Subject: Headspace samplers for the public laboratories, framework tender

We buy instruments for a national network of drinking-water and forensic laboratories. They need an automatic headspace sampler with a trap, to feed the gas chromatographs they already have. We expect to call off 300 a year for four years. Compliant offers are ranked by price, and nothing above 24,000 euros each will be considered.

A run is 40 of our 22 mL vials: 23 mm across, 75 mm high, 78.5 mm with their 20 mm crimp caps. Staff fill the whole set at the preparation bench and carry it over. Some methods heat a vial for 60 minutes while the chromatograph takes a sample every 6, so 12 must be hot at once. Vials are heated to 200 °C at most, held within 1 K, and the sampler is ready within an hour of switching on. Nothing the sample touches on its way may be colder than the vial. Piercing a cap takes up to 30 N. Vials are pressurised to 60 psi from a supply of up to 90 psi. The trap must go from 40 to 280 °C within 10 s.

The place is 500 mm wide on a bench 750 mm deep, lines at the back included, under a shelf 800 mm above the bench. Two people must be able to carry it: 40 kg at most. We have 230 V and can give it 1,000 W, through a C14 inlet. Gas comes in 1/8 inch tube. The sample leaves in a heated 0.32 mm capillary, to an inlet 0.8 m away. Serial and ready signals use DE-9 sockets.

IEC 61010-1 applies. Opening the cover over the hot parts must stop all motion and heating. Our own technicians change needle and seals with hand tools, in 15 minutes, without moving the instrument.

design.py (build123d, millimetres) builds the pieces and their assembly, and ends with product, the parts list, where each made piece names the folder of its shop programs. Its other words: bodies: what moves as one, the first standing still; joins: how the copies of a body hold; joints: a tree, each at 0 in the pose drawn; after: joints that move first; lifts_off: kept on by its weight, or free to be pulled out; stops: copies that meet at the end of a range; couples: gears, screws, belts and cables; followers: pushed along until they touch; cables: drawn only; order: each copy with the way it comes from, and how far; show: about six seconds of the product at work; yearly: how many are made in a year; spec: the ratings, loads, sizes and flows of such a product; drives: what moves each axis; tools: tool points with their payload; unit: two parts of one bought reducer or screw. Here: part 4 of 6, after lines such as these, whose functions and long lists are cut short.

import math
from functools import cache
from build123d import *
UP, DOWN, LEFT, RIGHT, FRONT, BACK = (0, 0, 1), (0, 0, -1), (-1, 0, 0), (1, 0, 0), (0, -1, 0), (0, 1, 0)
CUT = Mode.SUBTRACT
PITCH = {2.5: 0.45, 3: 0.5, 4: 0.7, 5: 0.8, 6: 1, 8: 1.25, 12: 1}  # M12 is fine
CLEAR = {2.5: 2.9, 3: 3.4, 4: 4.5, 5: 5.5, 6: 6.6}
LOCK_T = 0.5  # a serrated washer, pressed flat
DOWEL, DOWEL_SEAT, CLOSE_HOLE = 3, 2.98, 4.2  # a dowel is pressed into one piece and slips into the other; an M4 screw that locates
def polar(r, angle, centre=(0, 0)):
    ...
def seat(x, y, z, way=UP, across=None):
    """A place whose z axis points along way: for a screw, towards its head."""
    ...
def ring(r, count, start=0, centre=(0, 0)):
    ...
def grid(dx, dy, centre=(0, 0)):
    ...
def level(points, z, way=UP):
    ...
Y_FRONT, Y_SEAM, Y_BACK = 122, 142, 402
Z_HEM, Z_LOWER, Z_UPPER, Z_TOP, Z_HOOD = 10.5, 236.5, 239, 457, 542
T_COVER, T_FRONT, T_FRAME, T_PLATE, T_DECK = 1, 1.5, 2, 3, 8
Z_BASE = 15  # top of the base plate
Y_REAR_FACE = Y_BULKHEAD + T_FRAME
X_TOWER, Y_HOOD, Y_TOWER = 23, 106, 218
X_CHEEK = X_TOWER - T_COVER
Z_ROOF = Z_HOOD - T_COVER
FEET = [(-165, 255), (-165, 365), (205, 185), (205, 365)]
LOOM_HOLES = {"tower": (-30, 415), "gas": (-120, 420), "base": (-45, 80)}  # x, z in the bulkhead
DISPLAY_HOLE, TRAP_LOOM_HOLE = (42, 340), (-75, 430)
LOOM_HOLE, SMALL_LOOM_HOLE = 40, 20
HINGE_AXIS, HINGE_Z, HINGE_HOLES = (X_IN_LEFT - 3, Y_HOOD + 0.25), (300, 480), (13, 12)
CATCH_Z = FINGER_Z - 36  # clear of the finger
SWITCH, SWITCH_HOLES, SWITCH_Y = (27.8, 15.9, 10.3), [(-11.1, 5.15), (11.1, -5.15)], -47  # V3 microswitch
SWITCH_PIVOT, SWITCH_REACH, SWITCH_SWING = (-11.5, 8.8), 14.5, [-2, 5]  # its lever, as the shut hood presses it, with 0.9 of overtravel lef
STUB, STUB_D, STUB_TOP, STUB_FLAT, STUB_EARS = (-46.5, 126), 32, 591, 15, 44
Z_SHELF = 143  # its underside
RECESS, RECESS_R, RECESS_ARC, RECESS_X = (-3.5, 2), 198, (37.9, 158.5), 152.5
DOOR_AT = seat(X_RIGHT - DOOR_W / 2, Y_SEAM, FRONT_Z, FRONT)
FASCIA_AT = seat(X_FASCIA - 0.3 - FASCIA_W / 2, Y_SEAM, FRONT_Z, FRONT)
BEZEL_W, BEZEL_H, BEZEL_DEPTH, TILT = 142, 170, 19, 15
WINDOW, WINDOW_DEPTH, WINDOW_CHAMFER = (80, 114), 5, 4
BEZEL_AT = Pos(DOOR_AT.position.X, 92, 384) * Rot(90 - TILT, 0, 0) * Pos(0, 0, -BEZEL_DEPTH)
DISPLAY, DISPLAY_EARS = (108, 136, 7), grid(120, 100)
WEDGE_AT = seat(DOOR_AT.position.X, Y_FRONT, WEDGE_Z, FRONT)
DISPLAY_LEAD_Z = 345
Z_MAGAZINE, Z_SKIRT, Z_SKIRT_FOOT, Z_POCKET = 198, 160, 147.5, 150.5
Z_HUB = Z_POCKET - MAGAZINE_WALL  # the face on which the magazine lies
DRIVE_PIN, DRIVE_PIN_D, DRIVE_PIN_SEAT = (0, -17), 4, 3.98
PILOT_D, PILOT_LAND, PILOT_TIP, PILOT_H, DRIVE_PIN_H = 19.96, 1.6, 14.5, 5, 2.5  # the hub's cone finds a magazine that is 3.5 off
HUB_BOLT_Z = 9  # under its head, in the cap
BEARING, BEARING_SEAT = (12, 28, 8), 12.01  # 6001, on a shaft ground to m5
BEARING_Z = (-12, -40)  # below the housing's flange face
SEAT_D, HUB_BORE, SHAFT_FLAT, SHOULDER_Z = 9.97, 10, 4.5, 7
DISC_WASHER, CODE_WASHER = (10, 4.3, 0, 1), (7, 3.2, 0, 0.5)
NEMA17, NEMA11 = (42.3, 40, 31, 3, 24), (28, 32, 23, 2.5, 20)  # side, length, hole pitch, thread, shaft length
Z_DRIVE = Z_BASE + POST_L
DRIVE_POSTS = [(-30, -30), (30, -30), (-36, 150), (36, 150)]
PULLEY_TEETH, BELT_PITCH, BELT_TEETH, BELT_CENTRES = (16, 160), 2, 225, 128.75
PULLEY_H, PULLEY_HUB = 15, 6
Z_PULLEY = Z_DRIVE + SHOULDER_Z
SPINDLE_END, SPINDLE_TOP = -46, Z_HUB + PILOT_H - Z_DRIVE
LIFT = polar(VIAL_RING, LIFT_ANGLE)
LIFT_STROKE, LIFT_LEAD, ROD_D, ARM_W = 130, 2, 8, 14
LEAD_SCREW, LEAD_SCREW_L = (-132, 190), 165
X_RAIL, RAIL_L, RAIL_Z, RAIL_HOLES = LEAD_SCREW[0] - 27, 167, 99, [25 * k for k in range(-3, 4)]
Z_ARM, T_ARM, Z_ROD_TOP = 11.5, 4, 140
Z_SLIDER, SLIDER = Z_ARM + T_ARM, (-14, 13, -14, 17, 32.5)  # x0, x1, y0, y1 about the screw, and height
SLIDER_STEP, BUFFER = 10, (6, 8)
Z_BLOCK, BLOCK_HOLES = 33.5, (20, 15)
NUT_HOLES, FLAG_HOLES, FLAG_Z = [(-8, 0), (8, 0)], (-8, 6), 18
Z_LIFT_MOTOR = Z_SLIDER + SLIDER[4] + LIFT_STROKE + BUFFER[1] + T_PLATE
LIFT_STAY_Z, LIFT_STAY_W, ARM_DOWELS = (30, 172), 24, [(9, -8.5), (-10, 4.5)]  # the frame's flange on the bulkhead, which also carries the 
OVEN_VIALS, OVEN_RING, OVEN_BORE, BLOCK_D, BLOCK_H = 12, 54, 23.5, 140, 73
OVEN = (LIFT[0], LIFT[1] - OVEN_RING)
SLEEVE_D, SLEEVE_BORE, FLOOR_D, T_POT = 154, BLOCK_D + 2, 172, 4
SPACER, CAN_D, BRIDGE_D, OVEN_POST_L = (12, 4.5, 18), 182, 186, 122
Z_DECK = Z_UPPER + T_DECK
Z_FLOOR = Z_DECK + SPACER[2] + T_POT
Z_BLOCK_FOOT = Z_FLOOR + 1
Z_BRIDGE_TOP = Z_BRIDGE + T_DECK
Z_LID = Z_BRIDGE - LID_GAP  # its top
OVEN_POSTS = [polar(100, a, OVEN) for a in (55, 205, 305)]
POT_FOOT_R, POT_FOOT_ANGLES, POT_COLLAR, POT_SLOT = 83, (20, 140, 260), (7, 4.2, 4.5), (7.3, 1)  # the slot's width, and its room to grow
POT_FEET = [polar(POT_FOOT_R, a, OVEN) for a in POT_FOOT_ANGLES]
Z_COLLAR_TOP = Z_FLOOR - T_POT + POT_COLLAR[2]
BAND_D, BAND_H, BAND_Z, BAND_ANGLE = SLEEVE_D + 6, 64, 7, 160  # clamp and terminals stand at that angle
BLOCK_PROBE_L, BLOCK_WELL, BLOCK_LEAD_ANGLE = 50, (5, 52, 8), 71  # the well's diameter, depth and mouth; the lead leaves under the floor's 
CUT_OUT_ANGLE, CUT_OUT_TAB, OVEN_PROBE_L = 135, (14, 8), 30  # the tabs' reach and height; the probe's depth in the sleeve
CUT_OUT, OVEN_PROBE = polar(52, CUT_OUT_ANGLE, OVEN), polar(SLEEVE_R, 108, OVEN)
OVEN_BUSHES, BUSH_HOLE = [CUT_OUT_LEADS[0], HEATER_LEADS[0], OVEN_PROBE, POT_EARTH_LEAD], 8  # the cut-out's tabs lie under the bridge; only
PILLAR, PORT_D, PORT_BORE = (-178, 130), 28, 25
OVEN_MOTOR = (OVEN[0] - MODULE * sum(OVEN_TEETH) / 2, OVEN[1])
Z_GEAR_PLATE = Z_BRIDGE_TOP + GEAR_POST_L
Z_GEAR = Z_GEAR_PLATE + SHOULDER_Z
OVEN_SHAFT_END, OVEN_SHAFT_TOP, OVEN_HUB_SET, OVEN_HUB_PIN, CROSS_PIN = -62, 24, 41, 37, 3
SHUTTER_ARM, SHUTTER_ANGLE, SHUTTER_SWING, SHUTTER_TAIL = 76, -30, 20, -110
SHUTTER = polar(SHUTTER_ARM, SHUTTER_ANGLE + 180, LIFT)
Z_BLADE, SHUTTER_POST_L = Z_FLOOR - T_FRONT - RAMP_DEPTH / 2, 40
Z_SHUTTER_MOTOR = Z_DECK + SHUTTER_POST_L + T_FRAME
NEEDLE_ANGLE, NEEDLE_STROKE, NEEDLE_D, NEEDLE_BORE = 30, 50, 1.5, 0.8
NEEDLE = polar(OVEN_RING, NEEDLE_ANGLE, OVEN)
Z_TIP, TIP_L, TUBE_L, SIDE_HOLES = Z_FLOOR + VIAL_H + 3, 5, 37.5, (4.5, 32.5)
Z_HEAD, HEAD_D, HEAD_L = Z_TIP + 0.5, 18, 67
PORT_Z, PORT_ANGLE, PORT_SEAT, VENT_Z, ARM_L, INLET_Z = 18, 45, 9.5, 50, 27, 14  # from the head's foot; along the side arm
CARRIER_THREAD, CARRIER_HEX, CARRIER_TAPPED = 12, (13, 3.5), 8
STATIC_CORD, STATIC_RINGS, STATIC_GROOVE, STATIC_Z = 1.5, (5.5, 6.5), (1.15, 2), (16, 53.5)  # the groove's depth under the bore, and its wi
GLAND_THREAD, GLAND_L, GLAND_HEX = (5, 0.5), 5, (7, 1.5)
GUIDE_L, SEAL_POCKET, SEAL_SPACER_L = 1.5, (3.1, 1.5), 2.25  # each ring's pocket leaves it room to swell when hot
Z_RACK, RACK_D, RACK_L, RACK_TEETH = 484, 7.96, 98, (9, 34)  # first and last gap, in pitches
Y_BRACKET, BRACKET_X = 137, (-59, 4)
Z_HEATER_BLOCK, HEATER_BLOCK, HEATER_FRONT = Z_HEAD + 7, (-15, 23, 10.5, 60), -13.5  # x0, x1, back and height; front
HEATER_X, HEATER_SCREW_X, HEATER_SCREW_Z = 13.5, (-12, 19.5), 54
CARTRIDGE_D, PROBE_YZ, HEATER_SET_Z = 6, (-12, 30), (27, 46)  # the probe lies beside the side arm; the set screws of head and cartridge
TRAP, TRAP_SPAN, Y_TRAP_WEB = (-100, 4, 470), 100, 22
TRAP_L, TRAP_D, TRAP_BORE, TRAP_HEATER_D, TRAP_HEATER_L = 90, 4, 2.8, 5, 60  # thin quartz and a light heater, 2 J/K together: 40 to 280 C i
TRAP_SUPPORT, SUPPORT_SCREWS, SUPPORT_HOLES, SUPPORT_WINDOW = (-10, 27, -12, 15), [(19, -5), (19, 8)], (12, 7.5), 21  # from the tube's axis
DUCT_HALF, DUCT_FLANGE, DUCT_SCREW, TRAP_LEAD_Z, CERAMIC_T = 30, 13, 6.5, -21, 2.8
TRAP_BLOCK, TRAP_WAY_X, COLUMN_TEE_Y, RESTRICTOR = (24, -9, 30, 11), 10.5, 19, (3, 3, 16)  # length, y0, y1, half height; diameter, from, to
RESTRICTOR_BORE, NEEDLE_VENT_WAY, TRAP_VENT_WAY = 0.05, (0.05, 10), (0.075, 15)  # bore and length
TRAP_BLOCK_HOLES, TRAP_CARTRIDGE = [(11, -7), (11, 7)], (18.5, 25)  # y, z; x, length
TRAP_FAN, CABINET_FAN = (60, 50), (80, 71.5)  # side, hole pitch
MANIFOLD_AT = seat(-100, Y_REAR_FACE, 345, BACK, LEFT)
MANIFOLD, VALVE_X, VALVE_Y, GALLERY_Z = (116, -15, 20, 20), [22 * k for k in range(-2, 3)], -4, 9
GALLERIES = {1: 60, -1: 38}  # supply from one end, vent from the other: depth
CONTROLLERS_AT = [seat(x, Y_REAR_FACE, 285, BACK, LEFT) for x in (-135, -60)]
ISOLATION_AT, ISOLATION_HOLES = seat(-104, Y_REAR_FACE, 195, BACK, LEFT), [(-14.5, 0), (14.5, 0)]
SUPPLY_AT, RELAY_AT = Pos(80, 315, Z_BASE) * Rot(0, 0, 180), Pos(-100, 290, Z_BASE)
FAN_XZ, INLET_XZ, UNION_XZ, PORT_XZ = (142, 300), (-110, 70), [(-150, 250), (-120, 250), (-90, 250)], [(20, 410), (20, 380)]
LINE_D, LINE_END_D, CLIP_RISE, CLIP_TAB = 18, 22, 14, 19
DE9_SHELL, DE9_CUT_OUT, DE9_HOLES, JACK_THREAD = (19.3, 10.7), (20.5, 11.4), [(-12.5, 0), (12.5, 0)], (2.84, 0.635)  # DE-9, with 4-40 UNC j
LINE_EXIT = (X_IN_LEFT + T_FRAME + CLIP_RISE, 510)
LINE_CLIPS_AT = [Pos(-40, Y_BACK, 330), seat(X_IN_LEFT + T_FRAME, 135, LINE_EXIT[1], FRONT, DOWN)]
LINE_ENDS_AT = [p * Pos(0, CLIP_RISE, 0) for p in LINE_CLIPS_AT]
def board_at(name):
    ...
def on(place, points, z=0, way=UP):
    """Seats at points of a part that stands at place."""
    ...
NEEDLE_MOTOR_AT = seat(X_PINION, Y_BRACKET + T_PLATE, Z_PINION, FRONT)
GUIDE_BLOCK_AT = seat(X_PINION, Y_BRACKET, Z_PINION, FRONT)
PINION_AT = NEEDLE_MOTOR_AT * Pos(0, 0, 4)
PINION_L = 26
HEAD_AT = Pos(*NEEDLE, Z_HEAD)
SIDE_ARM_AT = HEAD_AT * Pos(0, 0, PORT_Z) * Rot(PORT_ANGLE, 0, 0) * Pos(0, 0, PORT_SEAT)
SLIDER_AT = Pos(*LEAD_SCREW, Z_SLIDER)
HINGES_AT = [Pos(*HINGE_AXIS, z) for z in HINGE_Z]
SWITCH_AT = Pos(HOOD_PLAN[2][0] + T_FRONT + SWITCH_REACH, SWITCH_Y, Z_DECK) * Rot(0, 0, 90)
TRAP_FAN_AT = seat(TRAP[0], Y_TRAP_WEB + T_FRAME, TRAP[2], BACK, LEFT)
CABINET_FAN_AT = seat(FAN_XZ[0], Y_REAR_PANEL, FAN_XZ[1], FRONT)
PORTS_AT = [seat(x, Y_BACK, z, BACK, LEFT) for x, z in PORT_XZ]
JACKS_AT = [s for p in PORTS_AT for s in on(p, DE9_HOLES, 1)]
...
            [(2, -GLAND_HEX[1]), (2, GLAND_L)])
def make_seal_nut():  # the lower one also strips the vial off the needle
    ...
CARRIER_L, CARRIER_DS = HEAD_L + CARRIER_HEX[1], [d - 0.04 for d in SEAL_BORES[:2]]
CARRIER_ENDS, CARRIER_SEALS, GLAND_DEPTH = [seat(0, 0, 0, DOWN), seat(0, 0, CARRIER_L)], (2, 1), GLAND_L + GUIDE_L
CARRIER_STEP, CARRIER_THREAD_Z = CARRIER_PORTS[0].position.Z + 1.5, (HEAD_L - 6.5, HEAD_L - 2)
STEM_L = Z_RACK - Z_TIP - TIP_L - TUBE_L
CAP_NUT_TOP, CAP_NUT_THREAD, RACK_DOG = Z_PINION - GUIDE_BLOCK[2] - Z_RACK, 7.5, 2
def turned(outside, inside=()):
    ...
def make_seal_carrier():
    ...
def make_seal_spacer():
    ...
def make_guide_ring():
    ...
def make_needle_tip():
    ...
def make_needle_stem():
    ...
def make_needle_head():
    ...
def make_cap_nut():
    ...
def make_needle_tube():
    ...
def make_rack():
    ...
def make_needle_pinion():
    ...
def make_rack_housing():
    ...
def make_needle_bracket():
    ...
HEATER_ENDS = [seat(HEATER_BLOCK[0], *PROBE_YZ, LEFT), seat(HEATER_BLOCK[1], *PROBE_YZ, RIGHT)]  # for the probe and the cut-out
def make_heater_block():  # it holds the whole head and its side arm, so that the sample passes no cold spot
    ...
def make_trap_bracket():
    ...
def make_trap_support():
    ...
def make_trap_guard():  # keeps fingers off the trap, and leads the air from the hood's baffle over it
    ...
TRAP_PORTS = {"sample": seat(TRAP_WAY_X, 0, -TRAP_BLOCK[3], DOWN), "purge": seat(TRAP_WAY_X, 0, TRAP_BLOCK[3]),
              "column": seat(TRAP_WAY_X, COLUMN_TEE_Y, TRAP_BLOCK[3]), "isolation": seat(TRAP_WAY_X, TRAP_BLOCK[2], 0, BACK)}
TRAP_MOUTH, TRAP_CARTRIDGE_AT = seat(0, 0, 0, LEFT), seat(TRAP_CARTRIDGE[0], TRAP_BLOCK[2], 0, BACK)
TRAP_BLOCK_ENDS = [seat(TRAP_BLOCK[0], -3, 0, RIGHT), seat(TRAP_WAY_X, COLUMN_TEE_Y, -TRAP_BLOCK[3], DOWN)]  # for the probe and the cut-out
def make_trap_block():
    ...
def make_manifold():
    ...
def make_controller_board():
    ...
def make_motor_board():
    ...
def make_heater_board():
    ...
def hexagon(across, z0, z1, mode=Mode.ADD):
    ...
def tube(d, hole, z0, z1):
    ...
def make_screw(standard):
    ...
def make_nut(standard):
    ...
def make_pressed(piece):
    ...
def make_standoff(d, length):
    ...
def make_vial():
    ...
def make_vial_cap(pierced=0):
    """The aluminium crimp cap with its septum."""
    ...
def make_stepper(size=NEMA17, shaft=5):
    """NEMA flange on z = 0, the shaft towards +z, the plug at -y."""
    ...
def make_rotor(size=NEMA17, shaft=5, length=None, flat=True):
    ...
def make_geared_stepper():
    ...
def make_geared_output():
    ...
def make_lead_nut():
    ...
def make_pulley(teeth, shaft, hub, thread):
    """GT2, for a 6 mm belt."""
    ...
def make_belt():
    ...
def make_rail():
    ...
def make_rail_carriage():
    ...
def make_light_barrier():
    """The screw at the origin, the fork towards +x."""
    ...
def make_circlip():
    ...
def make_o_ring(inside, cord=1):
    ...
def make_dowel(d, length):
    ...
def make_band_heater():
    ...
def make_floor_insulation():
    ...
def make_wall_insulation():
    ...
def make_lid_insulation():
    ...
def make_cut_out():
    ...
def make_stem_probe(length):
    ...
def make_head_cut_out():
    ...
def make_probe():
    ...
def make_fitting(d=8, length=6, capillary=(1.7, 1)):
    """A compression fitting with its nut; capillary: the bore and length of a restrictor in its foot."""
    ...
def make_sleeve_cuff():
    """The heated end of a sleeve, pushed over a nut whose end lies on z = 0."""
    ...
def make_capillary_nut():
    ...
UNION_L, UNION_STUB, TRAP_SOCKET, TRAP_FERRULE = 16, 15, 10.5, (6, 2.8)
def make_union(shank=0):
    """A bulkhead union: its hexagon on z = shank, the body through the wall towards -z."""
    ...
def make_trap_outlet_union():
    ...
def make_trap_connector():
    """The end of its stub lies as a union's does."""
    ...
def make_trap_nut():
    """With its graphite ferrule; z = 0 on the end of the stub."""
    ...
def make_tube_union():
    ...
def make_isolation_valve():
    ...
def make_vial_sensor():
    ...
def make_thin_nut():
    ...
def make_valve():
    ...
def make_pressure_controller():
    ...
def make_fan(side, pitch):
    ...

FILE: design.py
def make_supply():
    with BuildPart() as supply:
        block(-117.5, 90.5, -62, 62, 0, 41)
        block(90.5, 107.5, -46, 46, 0, 16)
        disc(4, 0, 5, grid(150, 50), CUT)
        disc(56, 40, 41, [(-60, 0)], CUT)
    return supply.part


def make_relay():
    with BuildPart() as relay:
        block(-30, 30, -22.5, 22.5, 0, 23)
        for x in (-1, 1):
            block(x * 19, x * 30, -5, 5, 3, 23, CUT)
        disc(CLEAR[4], 0, 3, [(-23.8, 0), (23.8, 0)], CUT)
        disc(7, 23, 25, grid(44, 25.4))
    return relay.part


def make_inlet():
    with BuildPart() as inlet:
        block(-15.5, 15.5, -25.75, 25.75, 0, 3)
        block(-13.5, 13.5, -23.5, 23.5, -24, 0)
        chamfer(inlet.edges().filter_by(Axis.Z), 1)
        for x in (-1, 1):  # snaps
            block(x * 13.5, x * 14.2, -6, 6, -6, -T_FRAME)
        block(-12, 12, -21.5, -5.5, -14, 3, CUT)
        block(-9, 9, 9, 21, 3, 6)
        for x in (-7, 0, 7):
            block(x - 0.4, x + 0.4, -16, -11, -32, -24)
            block(x - 1, x + 1, -15.5, -11.5, -14, -1)
    return inlet.part


@cache
def make_serial_port():
    with BuildPart() as port:
        block(-15.4, 15.4, -6.25, 6.25, 0, 1)
        block(-8.2, 8.2, -4, 4, 1, 7)
        with BuildSketch():
            RectangleRounded(*DE9_SHELL, 2)
        extrude(amount=-8)
        disc(3.1, 0, 1, DE9_HOLES, CUT)
    return port.part


@cache
def make_jack_post():
    with BuildPart() as post:
        hexagon(4.75, 0, 4.8)
        disc(JACK_THREAD[0], -6.4, 0)
        disc(JACK_THREAD[0], 0.8, 4.8, mode=CUT)
    return post.part


@cache
def make_jack_nut():
    with BuildPart() as nut:
        hexagon(4.75, 0, 1.6)
        disc(JACK_THREAD[0], 0, 1.6, mode=CUT)
    return nut.part


@cache
def make_grommet(hole, way, t):
    return turned(((hole + 3, -t - 2), (hole + 4, -t), (hole, -t), (hole, 0), (hole + 4, 0), (hole + 3, 2)), ((way, -t - 2), (way, 2)))


def make_bush():
    return turned(((BUSH_HOLE, -T_DECK - 2), (BUSH_HOLE + 1, -T_DECK), (BUSH_HOLE, -T_DECK), (BUSH_HOLE, 0), (BUSH_HOLE + 4, 0), (BUSH_HOLE + 3, 2)), ((5, -T_DECK - 2), (5, 2)))


@cache
def make_foot():
    return turned(((21, -Z_UNDER), (25, 0)), ((11, -Z_UNDER), (11, -3.4), (5.3, -3.4), (5.3, 0)))


def make_display():
    w, h, t = DISPLAY
    with BuildPart() as display:
        block(-w / 2, w / 2, -h / 2, h / 2, 0, t)
        with BuildSketch():
            for _, y in DISPLAY_EARS[:2]:
                bar_between((DISPLAY_EARS[0][0], y), (DISPLAY_EARS[-1][0], y), 8)
            circles(3.2, DISPLAY_EARS, CUT)
        extrude(amount=1.5)
        disc(7, 1.5, t, DISPLAY_EARS, CUT)
    return display.part


@cache
def make_hinge_leaf(side):
    """side 1 is the fixed leaf, -1 the hood's."""
    with BuildPart() as leaf:
        block(1.5, 3, side * 3.2, side * 20, -20, 20)
        for z0, z1 in ((-20, -8.1), (8.1, 20)) if side > 0 else ((-8, 8),):
            disc(6, z0, z1)
            block(1.5, 3, 0, side * 3.2, z0, z1)
        disc(3.1, -20, 20, mode=CUT)
        bore([seat(1.5, side * HINGE_HOLES[0], z, LEFT) for z in (-HINGE_HOLES[1], HINGE_HOLES[1])], CLEAR[3], 2)
    return leaf.part


def make_hinge_pin():  # drawn up by its head, it frees the hood
    return turned(((3, -20), (3, 20), (5.6, 20), (5.6, 30)))


def make_hot_label():
    with BuildPart() as label:
        with BuildSketch():
            Polygon(*ring(HOT_LABEL[0] / 2, 3, 90), align=None)
        extrude(amount=HOT_LABEL[1])
    return label.part


def make_can_label():
    with BuildPart() as label:
        extrude(rolled(CAN_D + 2 * HOT_LABEL[1], HOT_LABEL[1], 265, 275), 16, dir=UP)
    return label.part


def make_catch():
    with BuildPart() as catch:
        block(-12, 0, 0, 22, -15, 15)
        block(-2, 0, 22, 33, -15, 15)
        bore([seat(0, 134 - Y_HOOD, z, RIGHT) for z in (-10, 10)], CLEAR[3], 2)
    return catch.part


def make_microswitch():
    length, height, t = SWITCH
    with BuildPart() as switch:
        with BuildSketch():
            RectangleRounded(length, height, 1)
            circles(3.1, SWITCH_HOLES, CUT)
        extrude(amount=t)
        for z in (1, t - 2.8):
            block(-13, -10, 7, 10.3, z, z + 1.8)
        disc(1.5, 0, t, [SWITCH_PIVOT], CUT)
        block(-9.25, -8.75, -height / 2 - 8, -height / 2, 2.75, t - 2.75)
        for y in (-1.5, 4.5):
            block(length / 2, length / 2 + 8, y - 0.25, y + 0.25, 2.75, t - 2.75)
    return switch.part


def make_switch_lever():
    t = SWITCH[2]
    with BuildPart() as lever:
        disc(1.4, 1, t - 1, [SWITCH_PIVOT])
        block(SWITCH_PIVOT[0], 13.5, 8.9, 9.4, 3, t - 3)
        block(12, 15, 8.9, 12, 3, t - 3)
        disc(4.8, 3.5, t - 3.5, [(13.5, SWITCH_REACH - 2.4)])
    return lever.part


@cache
def make_lock_washer(d=4):
    with BuildPart() as washer:
        with BuildSketch():
            Polygon(*[polar(r, 36 * k + a) for k in range(10) for r, a in ((0.775 * d, 0), (d, 2), (d, 22), (0.775 * d, 24))], align=None)
            Circle(d / 2 + 0.15, mode=CUT)
        extrude(amount=LOCK_T)
    return washer.part


@cache
def make_ring_terminal():
    with BuildPart() as terminal:
        disc(9, 0, 1)
        block(0, 16, -2, 2, 0, 1)
        block(8, 16, -2, 2, 1, 4)
        disc(4.3, 0, 1, mode=CUT)
    return terminal.part


def make_line_clip():
    """A P-clip for an end of the heated line."""
    with BuildPart() as clip:
        with BuildSketch():
            circles(LINE_END_D + 3, [(0, CLIP_RISE)])
            rectangle(-CLIP_TAB - 5, 4, 0, 2)
            circles(LINE_END_D, [(0, CLIP_RISE)], CUT)
        extrude(amount=6, both=True)
        bore([seat(-CLIP_TAB, 2, 0, BACK)], CLEAR[3], 2)
    return clip.part


def make_line_end():
    return turned(((LINE_END_D, -25), (LINE_END_D, 15), (10, 15), (10, 24), (7, 24), (7, 30)), ((1.7, -25), (1.7, 30)))


# ================================================================ assembly
def screws(name):
    standard, seats = SCREWS[name]
    return [s * make_screw(standard) for s in seats]


def nuts(name):
    standard, seats = NUTS[name]
    return [s * make_nut(standard) for s in seats]


def pressed(name):
    return [place * make_pressed(name) for hardware in PRESSED.values() for piece, place in hardware if piece == name]


def standoffs(name):
    d, length, seats = STANDOFFS[name]
    return [s * make_standoff(d, length) for s in seats]


SPINDLE_AT, OVEN_SHAFT_AT, OVEN_AT = Pos(0, 0, Z_DRIVE), Pos(*OVEN, Z_GEAR_PLATE), Pos(*OVEN, Z_BLOCK_FOOT)
BEARINGS_AT = [p * Pos(0, 0, z) for p in (SPINDLE_AT, OVEN_SHAFT_AT) for z in BEARING_Z]
MAGAZINE_MOTOR_AT, OVEN_MOTOR_AT = Pos(0, BELT_CENTRES, Z_DRIVE), Pos(*OVEN_MOTOR, Z_GEAR_PLATE)
LIFT_MOTOR_AT = seat(*LEAD_SCREW, Z_LIFT_MOTOR, DOWN, BACK) * Rot(0, 0, 180)
SHUTTER_MOTOR_AT = seat(*SHUTTER, Z_SHUTTER_MOTOR, DOWN, BACK) * Rot(0, 0, 180)
SHUTTER_ROTOR_AT = seat(*SHUTTER, Z_SHUTTER_MOTOR, DOWN, (*polar(1, SHUTTER_ANGLE + 180), 0))
BLADE_AT = Pos(*SHUTTER, Z_BLADE) * Rot(0, 0, SHUTTER_ANGLE)
HOT_VIAL = polar(OVEN_RING, NEEDLE_ANGLE - 90, OVEN)  # three steps before the needle
GLANDS_AT = [HEAD_AT * end * Rot(180, 0, 0) for end in CARRIER_ENDS]  # z points into the carrier
O_RINGS_AT = [p * Pos(0, 0, GLAND_DEPTH + SEAL_POCKET[1] / 2 + k * (SEAL_POCKET[1] + SEAL_SPACER_L)) for p, count in zip(GLANDS_AT, CARRIER_SEALS) for k in range(count)]
PROBES_AT, CUT_OUTS_AT = ([HEATER_BLOCK_AT * HEATER_ENDS[k], TRAP_BLOCK_AT * TRAP_BLOCK_ENDS[k]] for k in range(2))
TAILS_AT, TUBE_UNIONS_AT = [SIDE_ARM_AT * GAS_INLET, HEAD_AT * VENT_FACE], [seat(-62.5, 121, z, FRONT) for z in (409, 419)]  # needle gas and needle vent
TRAP_FITTINGS_AT = {name: TRAP_BLOCK_AT * port for name, port in TRAP_PORTS.items()}
CUFFS_AT = [SIDE_ARM_AT * Pos(0, 0, ARM_L + 4)] + [TRAP_FITTINGS_AT[name] * Pos(0, 0, 15) for name in ("sample", "column")]
BLOCK_PROBE_AT = seat(*OVEN, Z_FLOOR - T_POT, DOWN)
CERAMIC_WASHERS_AT = [seat(NEEDLE[0] + x, Y_BRACKET, Z_HEATER_BLOCK + HEATER_SCREW_Z, FRONT) for x in HEATER_SCREW_X] + [TRAP_BLOCK_AT * seat(0, y, z, LEFT) for y, z in TRAP_BLOCK_HOLES]
DOWELS_AT = on(SLIDER_AT, ARM_DOWELS, 0.5 - T_ARM) + [p * Pos(0, 0, -T_PLATE) for p in BRACKET_DOWELS_AT]
FITTINGS_AT = [MANIFOLD_AT * seat(x, MANIFOLD[2], GALLERY_Z, BACK) for x in VALVE_X] + [MANIFOLD_AT * seat(side * MANIFOLD[0] / 2, VALVE_Y, GALLERY_Z, (side, 0, 0)) for side in GALLERIES]
VALVES_AT = on(MANIFOLD_AT, [(x, VALVE_Y) for x in VALVE_X], MANIFOLD[3])
UNIONS_AT = [seat(x, Y_BACK, z, BACK) for x, z in UNION_XZ]
TERMINALS_AT = [p * Pos(0, 0, LOCK_T) for _, _, p in BONDS] + [BRIDGE_EARTH_AT, CAN_SEATS[0]]
POT_TERMINALS_AT = [POT_EARTH_AT * Pos(0, 0, LOCK_T + k) * Rot(0, 0, 180 * k) for k in range(2)]  # for the heater's earth lead, and the lead to the bridge
BUFFER_XY = (LEAD_SCREW[0], LEAD_SCREW[1] + SLIDER[3] - 3)

if __name__ == "__main__":
    assembly = Compound(children=[
        Location() * make_base_plate(),  # Base plate-1
        *[p * make_foot() for p in level(FEET, Z_UNDER)],  # Rubber foot
        Location() * make_bulkhead(),  # Bulkhead-1
        Location() * make_rear_panel(),  # Rear panel-1
        Location() * make_front_frame(),  # Front frame-1
        Pos(*PILLAR, Z_BASE) * make_pillar(),  # Pillar-1
        *[p * make_post() for p in level(DRIVE_POSTS, Z_BASE)],  # Post
        Location() * make_left_cheek(),  # Left cheek-1
        Location() * make_right_cheek(),  # Right cheek-1
        Location() * make_finger_cup(),  # Finger cup-1
        Location() * make_side_panel(),  # Side panel-1
        Location() * make_left_panel(),  # Left panel-1
        Location() * make_tower_cover(),  # Tower cover-1
        *[p * tube(11, 4.3, 0, 0.8) for p in SIDE_SEATS + LEFT_SEATS],  # Cover washer
        Location() * make_lower_front(),  # Lower front-1
        Location() * make_wing(),  # Wing-1
        Pos(0, 0, Z_SHELF) * make_shelf(),  # Shelf-1
        Pos(*RECESS, Z_SHELF + T_FRONT) * make_recess_wall(),  # Recess wall-1
        *[p * make_cover_bracket() for p in COVER_BRACKETS_AT],  # Cover bracket
        Location() * make_column_cover(),  # Column cover-1
        Location() * make_column_foot(),  # Column foot-1
        DOOR_AT * make_upper_front(),  # Upper front-1
        FASCIA_AT * make_fascia(),  # Fascia-1
        WEDGE_AT * make_wedge(),  # Wedge-1
        BEZEL_AT * make_bezel(),  # Bezel-1
        BEZEL_AT * Pos(0, 0, BEZEL_DEPTH - WINDOW_DEPTH - DISPLAY[2]) * make_display(),  # Touch display-1
        Pos(*STUB, Z_ROOF) * make_stub(),  # Stub-1
        Location() * make_hood(),  # Hood-1
        Pos(0, 0, Z_HOOD - T_FRONT) * make_hood_top(),  # Hood top-1
        Pos(0, 0, Z_UPPER) * make_hood_floor(),  # Hood floor-1
        Location() * make_air_baffle(),  # Air baffle-1
        seat(X_TOWER - T_FRONT, Y_HOOD, CATCH_Z, FRONT) * make_striker(),  # Striker-1
        Pos(X_CHEEK - T_FRAME, Y_HOOD, CATCH_Z) * make_catch(),  # Magnetic catch-1
        SWITCH_AT * make_microswitch(),  # Hood interlock switch-1
        SWITCH_AT * make_switch_lever(),  # Hood interlock lever-1
        *[p * make_hinge_leaf(1) for p in HINGES_AT],  # Hinge fixed leaf
        *[p * make_hinge_leaf(-1) for p in HINGES_AT],  # Hinge moving leaf
        *[p * make_hinge_pin() for p in HINGES_AT],  # Hinge pin
        *[p * make_hot_label() for p in HOT_LABELS_AT],  # Hot label
        Pos(*OVEN, Z_DECK + 50) * make_can_label(),  # Can label-1
        # magazine
        Location() * make_magazine(),  # Magazine-1
        Location() * make_skirt(),  # Skirt-1
        Pos(0, 0, Z_MAGAZINE) * make_hub_cap(),  # Hub cap-1
        Pos(0, 0, Z_MAGAZINE + HUB_BOLT_Z) * make_hub_bolt(),  # Hub cap bolt-1
        *[p * make_vial() for p in level(POCKETS, Z_POCKET)],  # Vial
        Pos(*HOT_VIAL, Z_FLOOR) * make_vial(),  # Heated vial-1
        *[p * make_vial_cap() for p in level(POCKETS, Z_POCKET)],  # Vial cap
        Pos(*HOT_VIAL, Z_FLOOR) * make_vial_cap(NEEDLE_D + 0.1),  # Pierced vial cap-1
        Location() * make_drive_plate(),  # Drive plate-1
        *[p * make_bearing_housing() for p in (SPINDLE_AT, OVEN_SHAFT_AT)],  # Bearing housing
        *[p * tube(17.1, BEARING[0], 0, BEARING[2]) for p in BEARINGS_AT],  # Bearing inner ring
        *[p * tube(BEARING[1], 17.3, 0, BEARING[2]) for p in BEARINGS_AT],  # Bearing outer ring
        *[p * Pos(0, 0, BEARING_Z[1] + BEARING[2]) * make_bearing_spacer() for p in (SPINDLE_AT, OVEN_SHAFT_AT)],  # Bearing spacer
        *[p * Pos(0, 0, BEARING_Z[1] - 1.2) * make_circlip() for p in (SPINDLE_AT, OVEN_SHAFT_AT)],  # Circlip
        SPINDLE_AT * make_magazine_spindle(),  # Magazine spindle-1
        Pos(0, 0, Z_PULLEY + PULLEY_H) * make_magazine_hub(),  # Magazine hub-1
        Pos(*DRIVE_PIN, Z_HUB + DRIVE_PIN_H - 8) * make_dowel(DRIVE_PIN_D, 8),  # Drive pin-1
        SPINDLE_AT * Pos(0, 0, SPINDLE_END - 1) * make_magazine_index_disc(),  # Magazine index disc-1
        *[p * tube(*DISC_WASHER) for p in (SPINDLE_AT * seat(0, 0, SPINDLE_END - 1, DOWN), OVEN_SHAFT_AT * Pos(0, 0, OVEN_SHAFT_TOP + 1))],  # Disc washer
        Pos(0, 0, Z_PULLEY) * make_pulley(PULLEY_TEETH[1], HUB_BORE, 24, 4),  # Magazine pulley-1
        Pos(0, BELT_CENTRES, Z_PULLEY) * make_pulley(PULLEY_TEETH[0], 5, 13, 3),  # Motor pulley-1
        Pos(0, 0, Z_PULLEY + PULLEY_HUB + 1.5) * make_belt(),  # Belt-1
        MAGAZINE_MOTOR_AT * make_stepper(),  # Magazine motor-1
        MAGAZINE_MOTOR_AT * make_rotor(),  # Magazine motor rotor-1
        # lift
        Location() * make_lift_frame(),  # Lift frame-1
        seat(X_RAIL, LEAD_SCREW[1], RAIL_Z, RIGHT, UP) * make_rail(),  # Lift rail-1
        seat(X_RAIL, LEAD_SCREW[1], Z_BLOCK, RIGHT, UP) * make_rail_carriage(),  # Lift rail carriage-1
        SLIDER_AT * make_lift_slider(),  # Lift slider-1
        Location() * make_lift_arm(),  # Lift arm-1
        Pos(*LIFT, Z_SLIDER) * make_lift_rod(),  # Lift rod-1
        SLIDER_AT * seat(0, SLIDER[3], FLAG_Z, BACK) * make_lift_flag(),  # Lift flag-1
        LIFT_MOTOR_AT * make_stepper(shaft=8),  # Lift motor-1
        LIFT_MOTOR_AT * make_rotor(shaft=8, length=LEAD_SCREW_L, flat=False),  # Lift lead screw-1
        SLIDER_AT * Pos(0, 0, SLIDER[4]) * make_lead_nut(),  # Lift lead nut-1
        *[p * turned(((BUFFER[0], 0), (BUFFER[0] - 1, BUFFER[1]))) for p in (seat(*BUFFER_XY, Z_BASE), seat(*BUFFER_XY, Z_LIFT_MOTOR - T_PLATE, DOWN))],  # Lift buffer
        # oven
        Location() * make_oven_deck(),  # Oven deck-1
        Pos(*LIFT, Z_UPPER) * make_load_port(),  # Load port-1
        *[p * make_oven_post() for p in level(OVEN_POSTS, Z_DECK)],  # Oven post
        *[p * tube(*SPACER[:2], 0, SPACER[2]) for p in level(POT_FEET, Z_DECK)],  # Ceramic spacer
        *[p * tube(*POT_COLLAR[:2], 0, POT_COLLAR[2]) for p in level(POT_FEET, Z_FLOOR - T_POT)],  # Oven foot collar
        *[p * tube(*DISC_WASHER) for p in level(POT_FEET, Z_COLLAR_TOP)],  # Oven foot washer
        Pos(*OVEN, Z_DECK) * make_floor_insulation(),  # Floor insulation-1
        Pos(*OVEN, Z_FLOOR) * make_oven_floor(),  # Oven floor-1
        Pos(*OVEN, Z_FLOOR) * make_heater_sleeve(),  # Heater sleeve-1
        Pos(*OVEN, Z_DECK) * make_oven_can(),  # Oven can-1
        *[p * make_can_foot() for p in CAN_FEET_AT],  # Can foot
        Pos(*OVEN, Z_FLOOR + BAND_Z) * Rot(0, 0, BAND_ANGLE) * make_band_heater(),  # Band heater-1
        *[p * make_ring_terminal() for p in POT_TERMINALS_AT],  # Pot earth terminal
        *[p * make_lock_washer() for p in (POT_EARTH_AT, *[s * Pos(0, 0, -LOCK_T) for name in ("Pot earth screw", "Can screw") for s in SCREWS[name][1]])],  # Oven earth washer
        *[s * Pos(0, 0, -LOCK_T) * make_lock_washer(3) for name in ("Oven floor screw", "Oven lid screw") for s in SCREWS[name][1]],  # Pot washer
        Pos(*OVEN, Z_FLOOR) * make_wall_insulation(),  # Wall insulation-1
        Location() * make_oven_lid(),  # Oven lid-1
        Pos(0, 0, Z_LID) * make_lid_insulation(),  # Lid insulation-1
        Pos(*CUT_OUT, Z_LID) * Rot(0, 0, CUT_OUT_ANGLE) * make_cut_out(),  # Thermal cut-out-1
        Pos(*OVEN_PROBE, Z_LID) * make_stem_probe(OVEN_PROBE_L),  # Oven probe-1
        BLOCK_PROBE_AT * make_stem_probe(BLOCK_PROBE_L),  # Block probe-1
        Location() * make_bridge(),  # Bridge-1
        *[p * make_bush() for p in level(OVEN_BUSHES, Z_BRIDGE_TOP)],  # Bridge grommet
        OVEN_AT * make_oven_block(),  # Oven block-1
        OVEN_AT * Pos(0, 0, BLOCK_H) * make_oven_hub(),  # Oven hub-1
        OVEN_SHAFT_AT * make_oven_shaft(),  # Oven shaft-1
        OVEN_SHAFT_AT * seat(0, 0, CROSS_PIN_Z, RIGHT) * tube(CROSS_PIN, 1.8, -10, 10),  # Cross pin-1
        Location() * make_gear_plate(),  # Gear plate-1
        Pos(*OVEN, Z_GEAR) * make_oven_gear(),  # Oven gear-1
        Pos(*OVEN_MOTOR, Z_GEAR) * make_oven_pinion(),  # Oven pinion-1
        OVEN_SHAFT_AT * Pos(0, 0, OVEN_SHAFT_TOP) * make_oven_index_disc(),  # Oven index disc-1
        OVEN_MOTOR_AT * make_stepper(),  # Oven motor-1
        OVEN_MOTOR_AT * make_rotor(),  # Oven motor rotor-1
        BLADE_AT * make_shutter_blade(),  # Shutter blade-1
        BLADE_AT * make_shutter_hub(),  # Shutter hub-1
        Location() * make_shutter_plate(),  # Shutter plate-1
        SHUTTER_MOTOR_AT * make_stepper(NEMA11),  # Shutter motor-1
        SHUTTER_ROTOR_AT * make_rotor(NEMA11),  # Shutter motor rotor-1
        # needle unit
        Location() * make_needle_bracket(),  # Needle bracket-1
        HEATER_BLOCK_AT * make_heater_block(),  # Heater block-1
        *[p * tube(8, 3.2, 0, CERAMIC_T) for p in CERAMIC_WASHERS_AT],  # Ceramic washer
        HEATER_BLOCK_AT * Pos(HEATER_X, 0, 0) * turned(((CARTRIDGE_D - 0.05, 0), (CARTRIDGE_D - 0.05, HEATER_BLOCK[3]))),  # Cartridge heater-1
        *[p * make_probe() for p in PROBES_AT],  # Temperature probe
        *[p * make_head_cut_out() for p in CUT_OUTS_AT],  # Head thermal cut-out
        HEAD_AT * make_sampling_head(),  # Sampling head-1
        SIDE_ARM_AT * make_side_arm(),  # Side arm-1
        SIDE_ARM_AT * Pos(0, 0, ARM_L) * make_capillary_nut(),  # Capillary nut-1
        *[p * make_tube_union() for p in TUBE_UNIONS_AT],  # Tube union
        *[p * make_sleeve_cuff() for p in CUFFS_AT],  # Sleeve cuff
        HEAD_AT * make_seal_carrier(),  # Seal carrier-1
        *[p * make_seal_nut() for p in GLANDS_AT],  # Seal nut
        *[p * Pos(0, 0, GLAND_L) * make_guide_ring() for p in GLANDS_AT],  # Guide ring
        *[p * make_o_ring(NEEDLE_D) for p in O_RINGS_AT],  # Needle O-ring
        *[p * Pos(0, 0, SEAL_POCKET[1] / 2) * make_seal_spacer() for p in O_RINGS_AT],  # Seal spacer
        HEAD_AT * Pos(0, 0, STATIC_Z[0]) * make_o_ring(STATIC_RINGS[0], STATIC_CORD),  # Lower carrier O-ring-1
        HEAD_AT * Pos(0, 0, STATIC_Z[1]) * make_o_ring(STATIC_RINGS[1], STATIC_CORD),  # Upper carrier O-ring-1
        Pos(*NEEDLE, Z_TIP) * make_needle_tip(),  # Needle tip-1
        Pos(*NEEDLE, Z_TIP + TIP_L) * make_needle_tube(),  # Needle tube-1
        Pos(*NEEDLE, Z_RACK - STEM_L) * make_needle_stem(),  # Needle stem-1
        Pos(*NEEDLE, Z_RACK) * make_needle_head(),  # Needle head-1
        Pos(*NEEDLE, Z_RACK) * make_cap_nut(),  # Cap nut-1
        Pos(*NEEDLE, Z_RACK) * make_rack(),  # Rack-1
        Pos(*NEEDLE, Z_RACK + RACK_L) * tube(10, 4.3, 0, 1),  # Rack stop washer-1
        GUIDE_BLOCK_AT * make_rack_housing(),  # Rack housing-1
        PINION_AT * make_needle_pinion(),  # Needle pinion-1
        PINION_AT * Pos(0, 0, PINION_L) * make_code_disc(),  # Code disc-1
        PINION_AT * Pos(0, 0, PINION_L + 1) * tube(*CODE_WASHER),  # Code washer-1
        NEEDLE_MOTOR_AT * make_geared_stepper(),  # Needle motor-1
        NEEDLE_MOTOR_AT * make_geared_output(),  # Needle motor output-1
        *[p * make_light_barrier() for p in SENSORS_AT],  # Home switch light barrier
        VIAL_SENSOR_AT * make_vial_sensor(),  # Vial sensor-1
        # trap and gas
        Location() * make_trap_bracket(),  # Trap bracket-1
        Location() * make_trap_guard(),  # Trap guard-1
        TRAP_ENDS[0] * make_trap_support(),  # Trap support-1
        *[p * tube(12, 3.2, 0, 1) for p in on(TRAP_ENDS[0], SUPPORT_SCREWS, T_FRAME)],  # Trap support washer
        TRAP_ENDS[0] * Pos(0, 0, T_FRAME) * make_grommet(SUPPORT_HOLES[0], 7.8, T_FRAME),  # Trap support grommet-1
        TRAP_ENDS[0] * make_trap_outlet_union(),  # Trap outlet union-1
        TRAP_ENDS[0] * Pos(TRAP_LEAD_Z, 0, 0) * make_grommet(10, 7, T_FRAME),  # Trap grommet-1
        TRAP_ENDS[1] * make_trap_connector(),  # Trap connector-1
        *[p * Pos(0, 0, -UNION_STUB) * make_trap_nut() for p in TRAP_ENDS],  # Trap nut
        seat(*TRAP, RIGHT) * tube(TRAP_D, TRAP_BORE, -TRAP_L / 2, TRAP_L / 2),  # Trap tube-1
        seat(*TRAP, RIGHT) * tube(TRAP_HEATER_D, TRAP_D, -TRAP_HEATER_L / 2, TRAP_HEATER_L / 2),  # Trap heater-1
        TRAP_BLOCK_AT * make_trap_block(),  # Trap block-1
        TRAP_BLOCK_AT * seat(TRAP_WAY_X, 0, 0, BACK) * tube(RESTRICTOR[0], RESTRICTOR_BORE, *RESTRICTOR[1:]),  # Restrictor-1
        TRAP_BLOCK_AT * TRAP_CARTRIDGE_AT * turned(((CARTRIDGE_D - 0.05, -TRAP_CARTRIDGE[1]), (CARTRIDGE_D - 0.05, 0))),  # Trap block heater-1
        *[p * make_fitting(5, 4) for p in TRAP_FITTINGS_AT.values()],  # Trap fitting
        TRAP_FAN_AT * make_fan(*TRAP_FAN),  # Trap fan-1
        MANIFOLD_AT * make_manifold(),  # Manifold-1
        *[p * make_valve() for p in VALVES_AT],  # Solenoid valve
        ISOLATION_AT * make_isolation_valve(),  # Isolation valve-1
        FITTINGS_AT[0] * make_fitting(capillary=NEEDLE_VENT_WAY),  # Needle vent restrictor-1
        FITTINGS_AT[1] * make_fitting(capillary=TRAP_VENT_WAY),  # Trap vent restrictor-1
        *[p * make_fitting() for p in FITTINGS_AT[2:]],  # Tube fitting
        *[p * make_pressure_controller() for p in CONTROLLERS_AT],  # Pressure controller
        *[p * make_union() for p in UNIONS_AT],  # Gas union
        *[p * Pos(0, 0, -T_FRAME - 4) * make_thin_nut() for p in UNIONS_AT],  # Gas union nut
        *[p * make_line_clip() for p in LINE_CLIPS_AT],  # Line clip
        *[p * make_line_end() for p in LINE_ENDS_AT],  # Transfer line end
        # electrics
        board_at("Controller board") * make_controller_board(),  # Controller board-1
        board_at("Motor board") * make_motor_board(),  # Motor board-1
        board_at("Heater board") * make_heater_board(),  # Heater board-1
        SUPPLY_AT * make_supply(),  # Power supply-1
        RELAY_AT * make_relay(),  # Solid state relay-1
        seat(INLET_XZ[0], Y_BACK, INLET_XZ[1], BACK, LEFT) * make_inlet(),  # Mains inlet-1
        *[p * make_lock_washer() for _, _, p in BONDS],  # Earth washer
        *[p * make_ring_terminal() for p in TERMINALS_AT],  # Earth terminal
        CABINET_FAN_AT * make_fan(*CABINET_FAN),  # Cabinet fan-1
        *[p * make_serial_port() for p in PORTS_AT],  # Signal socket
        *[p * make_jack_post() for p in JACKS_AT],  # Jack post
        *[p * seat(0, 0, -1 - T_FRAME, DOWN) * make_jack_nut() for p in JACKS_AT],  # Jack nut
        *[seat(x, Y_REAR_FACE, z, BACK) * make_grommet(LOOM_HOLE, 31, T_FRAME) for x, z in LOOM_HOLES.values()],  # Loom grommet
        *[seat(x, y, z, BACK) * make_grommet(SMALL_LOOM_HOLE, 12, T_FRAME) for x, y, z in ((DISPLAY_HOLE[0], Y_REAR_FACE, DISPLAY_HOLE[1]), (DOOR_AT.position.X, Y_SEAM + T_FRAME, DISPLAY_LEAD_Z))],  # Display grommet
        seat(TRAP_LOOM_HOLE[0], Y_REAR_FACE, TRAP_LOOM_HOLE[1], BACK) * make_grommet(SMALL_LOOM_HOLE, 12, T_FRAME),  # Trap loom grommet-1
        seat(LINE_EXIT[0], Y_TOWER, LINE_EXIT[1], BACK) * make_grommet(25, LINE_D + 0.5, T_COVER),  # Line grommet-1
        # fasteners
        *[s * Pos(0, 0, -LOCK_T) * make_lock_washer() for name in LOCKED for s in SCREWS[name][1]],  # Lock washer

        *[p * make_dowel(DOWEL, 8) for p in DOWELS_AT[:4]],  # Short dowel
        *[p * make_dowel(DOWEL, 12) for p in DOWELS_AT[4:]],  # Long dowel
        *pressed("M3 clinch nut"),  # M3 clinch nut
        *pressed("M4 clinch nut"),  # M4 clinch nut
        *pressed("M5 clinch nut"),  # M5 clinch nut
        *pressed("Short stud"),  # Short stud
        *pressed("Earth stud"),  # Earth stud
        *nuts("Catch nut"),  # Catch nut
        *nuts("Line clip nut"),  # Line clip nut
        *nuts("Cabinet fan nut"),  # Cabinet fan nut
        *nuts("Earth nut"),  # Earth nut
        *standoffs("Shelf standoff"),  # Shelf standoff
        *standoffs("Tall standoff"),  # Tall standoff
        *standoffs("Sensor standoff"),  # Sensor standoff
        *standoffs("Gear plate standoff"),  # Gear plate standoff
        *standoffs("Board standoff"),  # Board standoff
        *screws("Foot screw"),  # Foot screw
        *screws("Bulkhead screw"),  # Bulkhead screw
        *screws("Rear panel screw"),  # Rear panel screw
        *screws("Pillar foot screw"),  # Pillar foot screw
        *screws("Pillar top screw"),  # Pillar top screw
        *screws("Drive post screw"),  # Drive post screw
        *screws("Drive plate screw"),  # Drive plate screw
        *screws("Magazine housing screw"),  # Magazine housing screw
        *screws("Magazine motor screw"),  # Magazine motor screw
        *screws("Magazine disc screw"),  # Magazine disc screw
        *screws("Shelf screw"),  # Shelf screw
        *screws("Column screw"),  # Column screw
        *screws("Cover bracket screw"),  # Cover bracket screw
        *screws("Column foot screw"),  # Column foot screw
        *screws("Skirt screw"),  # Skirt screw
        *screws("Lift frame screw"),  # Lift frame screw
        *screws("Lift stay screw"),  # Lift stay screw
        *screws("Rail screw"),  # Rail screw
        *screws("Slider screw"),  # Slider screw
        *screws("Lead nut screw"),  # Lead nut screw
        *screws("Arm screw"),  # Arm screw
        *screws("Rod screw"),  # Rod screw
        *screws("Flag screw"),  # Flag screw
        *screws("Lift motor screw"),  # Lift motor screw
        *screws("Deck screw"),  # Deck screw
        *screws("Oven post screw"),  # Oven post screw
        *screws("Oven foot screw"),  # Oven foot screw
        *screws("Oven floor screw"),  # Oven floor screw
        *screws("Oven lid screw"),  # Oven lid screw
        *screws("Pot earth screw"),  # Pot earth screw
        *screws("Can screw"),  # Can screw
        *screws("Cut-out screw"),  # Cut-out screw
        *screws("Bridge screw"),  # Bridge screw
        *screws("Block screw"),  # Block screw
        *screws("Gear plate screw"),  # Gear plate screw
        *screws("Oven housing screw"),  # Oven housing screw
        *screws("Oven motor screw"),  # Oven motor screw
        *screws("Oven disc screw"),  # Oven disc screw
        *screws("Shutter motor screw"),  # Shutter motor screw
        *screws("Shutter plate screw"),  # Shutter plate screw
        *screws("Needle bracket screw"),  # Needle bracket screw
        *screws("Heater block screw"),  # Heater block screw
        *screws("Gearbox screw"),  # Gearbox screw
        *screws("Code disc screw"),  # Code disc screw
        *screws("Rack stop screw"),  # Rack stop screw
        *screws("Trap bracket screw"),  # Trap bracket screw
        *screws("Trap fan screw"),  # Trap fan screw
        *screws("Trap block screw"),  # Trap block screw
        *screws("Trap support screw"),  # Trap support screw
        *screws("Trap guard screw"),  # Trap guard screw
        *screws("Vial sensor screw"),  # Vial sensor screw
        *screws("Isolation valve screw"),  # Isolation valve screw
        *screws("Stub screw"),  # Stub screw
        *screws("Magazine sensor screw"),  # Magazine sensor screw
        *screws("Oven sensor screw"),  # Oven sensor screw
        *screws("Shutter sensor screw"),  # Shutter sensor screw
        *screws("Needle sensor screw"),  # Needle sensor screw
        *screws("Lift sensor screw"),  # Lift sensor screw
        *screws("Cheek foot screw"),  # Cheek foot screw
        *screws("Cheek screw"),  # Cheek screw
        *screws("Roof screw"),  # Roof screw
        *screws("Hood switch screw"),  # Hood switch screw
        *screws("Front frame screw"),  # Front frame screw
        *screws("Front frame side screw"),  # Front frame side screw
        *screws("Front screw"),  # Front screw
        *screws("Wedge screw"),  # Wedge screw
        *screws("Bezel screw"),  # Bezel screw
        *screws("Display screw"),  # Display screw
        *screws("Manifold screw"),  # Manifold screw
        *screws("Pressure controller screw"),  # Pressure controller screw
        *screws("Board screw"),  # Board screw
        *screws("Supply screw"),  # Supply screw
        *screws("Relay screw"),  # Relay screw
        *screws("Earth screw"),  # Earth screw
        *screws("Cabinet fan screw"),  # Cabinet fan screw
        *screws("Cover screw"),  # Cover screw
        *screws("Top screw"),  # Top screw
        *screws("Tower cover screw"),  # Tower cover screw
        *screws("Hinge screw"),  # Hinge screw
        *screws("Hood screw"),  # Hood screw
        *screws("Magazine pulley set screw"),  # Magazine pulley set screw
        *screws("Motor pulley set screw"),  # Motor pulley set screw
        *screws("Magazine hub set screw"),  # Magazine hub set screw
        *screws("Oven hub set screw"),  # Oven hub set screw
        *screws("Gear set screw"),  # Gear set screw
        *screws("Oven pinion set screw"),  # Oven pinion set screw
        *screws("Needle pinion set screw"),  # Needle pinion set screw
        *screws("Shutter set screw"),  # Shutter set screw
        *screws("Heater block set screw"),  # Heater block set screw
        *screws("Trap block set screw"),  # Trap block set screw
    ])


# ================================================================ product
WHITE, WHITE_ABS, ZINC, ALU, STEEL = "#eceef1 paint", "#eceef1 plastic", "zinc steel", "aluminium", "stainless steel"
DC01, S235, AL6061, SS304, SS303 = "steel DC01", "mild steel S235", "aluminium 6061-T6", "stainless steel 304", "stainless steel 303"
MADE = {
    (DC01, WHITE): "Hood, Hood top, Hood floor, Air baffle, Striker, Side panel, Left panel, Tower cover, Left cheek, Right cheek, Finger cup, Lower front, Wing, Shelf, Recess wall, Cover bracket",
    ("aluminium 5052-H32", WHITE): "Rear panel",
    (DC01, ZINC): "Bulkhead, Front frame, Shutter plate, Trap bracket, Trap support, Trap guard",
    (S235, ZINC): "Base plate, Gear plate, Lift frame, Needle bracket",
    ("structural steel S355", ZINC): "Drive plate, Lift arm",
    ("ABS V0", WHITE_ABS): "Upper front, Fascia, Wedge, Stub, Column cover",
    ("PBT-GF30", WHITE_ABS): "Magazine, Skirt, Hub cap",
    ("ABS V0", "#5cae35 plastic"): "Bezel",
    ("acetal (POM)", WHITE_ABS): "Column foot",
    ("PTFE", "white plastic"): "Guide ring",
    (AL6061, ALU): "Oven deck, Oven post, Oven floor, Heater sleeve, Oven lid, Bridge, Pillar, Bearing housing, Bearing spacer, Magazine hub, Lift slider, Oven block, Heater block, Rack housing, Manifold",
    (SS304, STEEL): "Oven can, Can foot, Shutter blade, Shutter hub, Magazine index disc, Oven index disc, Code disc, Lift flag, Load port",
    (SS303, STEEL): "Post, Oven shaft, Oven hub, Oven pinion, Lift rod, Rack, Seal nut, Cap nut",
    ("alloy steel 42CrMo4", "blackened steel"): "Magazine spindle",
    ("stainless steel 316", STEEL): "Sampling head, Side arm, Seal carrier, Seal spacer, Needle tip, Needle tube, Needle stem, Needle head, Trap block",
    ("brass C360", "brass"): "Oven gear, Needle pinion",
    ("FR4", "green plastic"): "Controller board, Motor board, Heater board",
}


def thread(male, d, start, end, pitch=None):
    return {"male": male, "d": d, "pitch": pitch or PITCH[d], "from": list(start), "to": list(end)}


def tapped(d, points, z0, z1):
    return [thread(False, d, (x, y, z0), (x, y, z1)) for x, y in points]


def bought(name, material, finish, grams, threads=None, **more):
    return {"bought": name, "material": material, "finish": finish, "grams": grams, **({"threads": threads} if threads else {}), **more}


STEPPER = "NEMA stepper motor 17, 42 x 40, D shaft 5, 0.42 N m, 1.7 A"
SMALL_STEPPER = "NEMA stepper motor 11, 28 x 32, D shaft 5, 0.06 N m, 0.67 A"
SCREW_STEPPER = "lead screw stepper motor 17 x 40, 0.42 N m, 1.7 A, Tr8 x 2, 165 long"
GEARED_STEPPER = "NEMA 17 stepper motor 42 x 34, 0.26 N m, 1.3 A, with planetary gearbox 5.18:1, D shaft 8"
RAIL, HINGE = "profile rail and carriage miniature 12, standard, 167 long, 2.84 kN", "butt hinge 40 x 40, stainless, with a loose pin"
INTERLOCK = "door interlock microswitch with sprung roller lever, 28 x 16 x 10, gold contacts, 0.1 A"
NEMA17_THREADS = tapped(3, grid(NEMA17[2], NEMA17[2]), 0, -4.5)
PIECES = {name: {"folder": name.lower().replace(" ", "_"), "material": material, "finish": finish} for (material, finish), names in MADE.items() for name in names.split(", ")}
PIECES["Sampling head"]["threads"] = tapped(CARRIER_THREAD, [(0, 0)], HEAD_L, HEAD_L - CARRIER_TAPPED)
PIECES["Seal carrier"]["threads"] = [thread(True, CARRIER_THREAD, *[(0, 0, z) for z in CARRIER_THREAD_Z])] + [
    thread(False, GLAND_D, (0, 0, z0), (0, 0, z1), GLAND_THREAD[1]) for z0, z1 in ((0, GLAND_L), (CARRIER_L, CARRIER_L - GLAND_L))]
PIECES["Magazine spindle"]["threads"] = tapped(SPINDLE_THREADS[0], [(0, 0)], SPINDLE_TOP, SPINDLE_TOP - SPINDLE_THREADS[1]) + tapped(DISC_THREAD[0], [(0, 0)], SPINDLE[0][1], SPINDLE[0][1] + DISC_THREAD[1])
PIECES["Seal nut"]["threads"] = [thread(True, GLAND_D, (0, 0, SEAL_NUT[0][-2][1]), (0, 0, GLAND_RELIEF), GLAND_THREAD[1])]
PIECES["Cap nut"]["threads"] = tapped(8, [(0, 0)], CAP_NUT_TOP, RACK_DOG)
PIECES["Rack"]["threads"] = [thread(True, 8, (0, 0, RACK_DOG), (0, 0, CAP_NUT_THREAD))]
PIECES |= {name: {"bought": standard} for name, (standard, _) in (SCREWS | NUTS).items()}
PIECES |= {name: {"bought": f"CLINCH M{d}"} for name, (d, *_) in CLINCH_NUTS.items()} | {name: {"bought": f"STUD M{d}x{length}"} for name, (d, length) in STUDS.items()}
PIECES["Cover screw"]["finish"] = WHITE
PIECES["Pot earth screw"] |= {"material": SS304, "finish": STEEL}
PIECES |= {name: bought(f"hexagon standoff male-female M{d} x {length}", "brass", "nickel", round(0.024 * d * d * length, 1),
                        [thread(True, d, (0, 0, 0), (0, 0, -6))] + tapped(d, [(0, 0)], length, length - 8)) for name, (d, length, _) in STANDOFFS.items()}
PIECES |= {
    "Rubber foot": bought("rubber foot 25 x 12, screw hole M5, 14 kg", "rubber", "grey rubber", 6),
    "Cover washer": bought("nylon washer 4.3 x 11 x 0.8", "PA6", WHITE_ABS, 0.1),
    "Touch display": bought("colour LCD 5.5 inch with touch panel and serial controller, 5 V 2 W", "glass", "#d9dce0 plastic", 190),
    "Magnetic catch": bought("magnetic catch 30 x 12, 20 N", "PA6", WHITE_ABS, 18),
    "Hood interlock switch": bought(INTERLOCK, "PBT-GF30", "black plastic", 6),
    "Hood interlock lever": bought(INTERLOCK, SS304, STEEL, 0.8),
    **{name: bought("serrated lock washer DIN 6798 A, M4", "spring steel", ZINC, 0.1) for name in ("Lock washer", "Earth washer")},
    **{name: bought(f"serrated lock washer DIN 6798 A, M{d}, stainless", SS304, STEEL, grams) for name, d, grams in (("Oven earth washer", 4, 0.1), ("Pot washer", 3, 0.06))},
    "Hinge fixed leaf": bought(HINGE, SS304, STEEL, 12),
    "Hinge moving leaf": bought(HINGE, SS304, STEEL, 11),
    "Hinge pin": bought(HINGE, SS304, STEEL, 4),
    "Hot label": bought("self-adhesive aluminium label with the hot-surface symbol, 16 mm, 260 C", "aluminium", "#f2c318 paint", 0.06),
    "Can label": bought("self-adhesive aluminium label with the hot-surface symbol, 16 x 16, 260 C", "aluminium", "#f2c318 paint", 0.14),
    "Hub cap bolt": {"bought": "ISO4017 M6x60"},
    "Vial": bought("headspace vial 22 mL, 23 x 75, crimp neck 20", "glass", "clear", 17),
    "Vial cap": bought("aluminium crimp cap 20 with silicone septum", "aluminium", "chrome", 1.5),
    "Heated vial": bought("headspace vial 22 mL, 23 x 75, with a sample", "glass", "clear", 17, prop=True),
    "Pierced vial cap": bought("aluminium crimp cap 20 with silicone septum, once sampled", "aluminium", "chrome", 1.5, prop=True),
    "Bearing inner ring": {"bought": "BEARING 6001"},
    "Bearing outer ring": {"bought": "BEARING 6001"},
    "Circlip": bought("internal circlip DIN 472, 28 x 1.2", "spring steel", "blackened steel", 1.9, flexible=True),
    "Drive pin": {"bought": "ISO2338 4x8"},
    "Short dowel": {"bought": "ISO2338 3x8"},
    "Long dowel": {"bought": "ISO2338 3x12"},
    "Cross pin": bought("spring pin ISO 8752, 3 x 20, stainless", SS304, STEEL, 0.7),
    "Code washer": {"bought": "ISO7089 M3"},
    "Magazine pulley": bought("timing pulley GT2, 160 teeth, 6 mm belt, bore 10", "aluminium", ALU, 200, [thread(False, 4, (0, 12, 3), (0, 5, 3))]),
    "Motor pulley": bought("timing pulley GT2, 16 teeth, 6 mm belt, bore 5", "aluminium", ALU, 4, [thread(False, 3, (0, 6.5, 3), (0, 2.5, 3))]),
    "Belt": bought(f"timing belt GT2, 2 mm pitch, 6 wide, endless, {BELT_TEETH * BELT_PITCH} long, {BELT_TEETH} teeth", "rubber", "black rubber", 3.3, flexible=True),
    "Magazine motor": bought(STEPPER, "laminated steel", "black paint", 225, NEMA17_THREADS),
    "Magazine motor rotor": bought(STEPPER, SS303, "ground steel", 55),
    "Oven motor": bought(STEPPER, "laminated steel", "black paint", 225, NEMA17_THREADS),
    "Oven motor rotor": bought(STEPPER, SS303, "ground steel", 55),
    "Lift motor": bought(SCREW_STEPPER, "laminated steel", "black paint", 225, NEMA17_THREADS),
    "Lift lead screw": bought(SCREW_STEPPER, SS304, "ground steel", 105, [thread(True, 8, (0, 0, 3), (0, 0, LEAD_SCREW_L), LIFT_LEAD)]),
    "Lift lead nut": bought(SCREW_STEPPER, "brass", "brass", 14, [thread(False, 8, (0, 0, -11.5), (0, 0, 3.5), LIFT_LEAD)]),
    "Lift rail": bought(RAIL, "bearing steel", "ground steel", 109),
    "Lift rail carriage": bought(RAIL, "bearing steel", "ground steel", 34, tapped(3, grid(*BLOCK_HOLES[::-1]), 13, 9.5)),
    "Lift buffer": bought("self-adhesive rubber buffer 6 x 8", "rubber", "black rubber", 0.3),
    "Shutter motor": bought(SMALL_STEPPER, "laminated steel", "black paint", 90, tapped(2.5, grid(NEMA11[2], NEMA11[2]), 0, -2.5)),
    "Shutter motor rotor": bought(SMALL_STEPPER, SS303, "ground steel", 20),
    "Needle motor": bought(GEARED_STEPPER, "laminated steel", "black paint", 380, tapped(3, ring(14, 4), 0, -8)),
    "Needle motor output": bought(GEARED_STEPPER, SS303, "ground steel", 25),
    "Home switch light barrier": bought("slotted optical home switch, 5 mm gap, 5 V", "PC", "black plastic", 3),
    "Vial sensor": bought("reflective optical sensor with background suppression, 10 to 50 mm, 5 V", "PC", "black plastic", 6),
    "Ceramic spacer": bought("steatite spacer 12 x 4.5 x 18", "ceramic", "white ceramic", 4.7),
    "Oven foot collar": bought("stainless round spacer 7 x 4.2 x 4.5", SS304, STEEL, 0.9),
    "Ceramic washer": bought("steatite washer 8 x 3.2 x 2.8", "ceramic", "white ceramic", 0.3),
    "Floor insulation": bought("mineral fibre mat 18 mm, 650 C, cut to the oven floor", "mineral fibre", "#e6dfcc paint", 53),
    "Wall insulation": bought("mineral fibre mat 10 mm, 650 C, cut to a strip", "mineral fibre", "#e6dfcc paint", 60),
    "Lid insulation": bought("mineral fibre mat 15 mm, 650 C, cut round the lid's fittings", "mineral fibre", "#e6dfcc paint", 27),
    "Band heater": bought("mica band heater with clamp, 154 x 64, 230 V 500 W, with a potted lead cap and an earth lead", SS304, STEEL, 440),
    "Thermal cut-out": bought("snap disc thermal cut-out, hand reset, 250 C, 250 V 10 A", "ceramic", "white ceramic", 7),
    "Temperature probe": bought("screw-in Pt1000 temperature sensor M4, 400 C", SS304, STEEL, 1.6, [thread(True, 4, (0, 0, 0), (0, 0, -4))]),
    "Oven probe": bought("screw-in Pt1000 temperature sensor M4 with a stem 3 x 30, 400 C", SS304, STEEL, 3, [thread(True, 4, (0, 0, 0), (0, 0, -4))]),
    "Block probe": bought("screw-in Pt1000 temperature sensor M4 with a thin-walled stem 3 x 50, 400 C", SS304, STEEL, 3.5, [thread(True, 4, (0, 0, 0), (0, 0, -4))]),
    "Trap block heater": bought("cartridge heater 6 x 25, 24 V 30 W", SS304, STEEL, 4),
    "Cartridge heater": bought("cartridge heater 6 x 60, 24 V 50 W", SS304, STEEL, 9),
    "Head thermal cut-out": bought("snap disc thermal cut-out on an M4 stud, 250 C, 24 V 5 A", "ceramic", "white ceramic", 5, [thread(True, 4, (0, 0, 0), (0, 0, -4))]),
    "Tube union": bought("compression union for 1/16 inch tube", "stainless steel 316", STEEL, 7),
    "Capillary nut": bought("capillary nut M6 with graphite-polyimide ferrule", "stainless steel 316", STEEL, 3, tapped(6, [(0, 0)], -6, 0)),
    "Needle O-ring": {"bought": "ORING 1.5x1", "material": "rubber FKM"},
    **{f"{end} carrier O-ring": {"bought": f"ORING {d}x{STATIC_CORD}", "material": "rubber FKM"} for end, d in zip(("Lower", "Upper"), STATIC_RINGS)},
    "Sleeve cuff": bought("end cuff 14 x 14 of a heating sleeve set, 350 long in all, with sensor and thermal fuse, 230 C", "silicone", "grey rubber", 2),
    "Trap support washer": bought("washer 3.2 x 12 x 1", SS304, STEEL, 0.8),
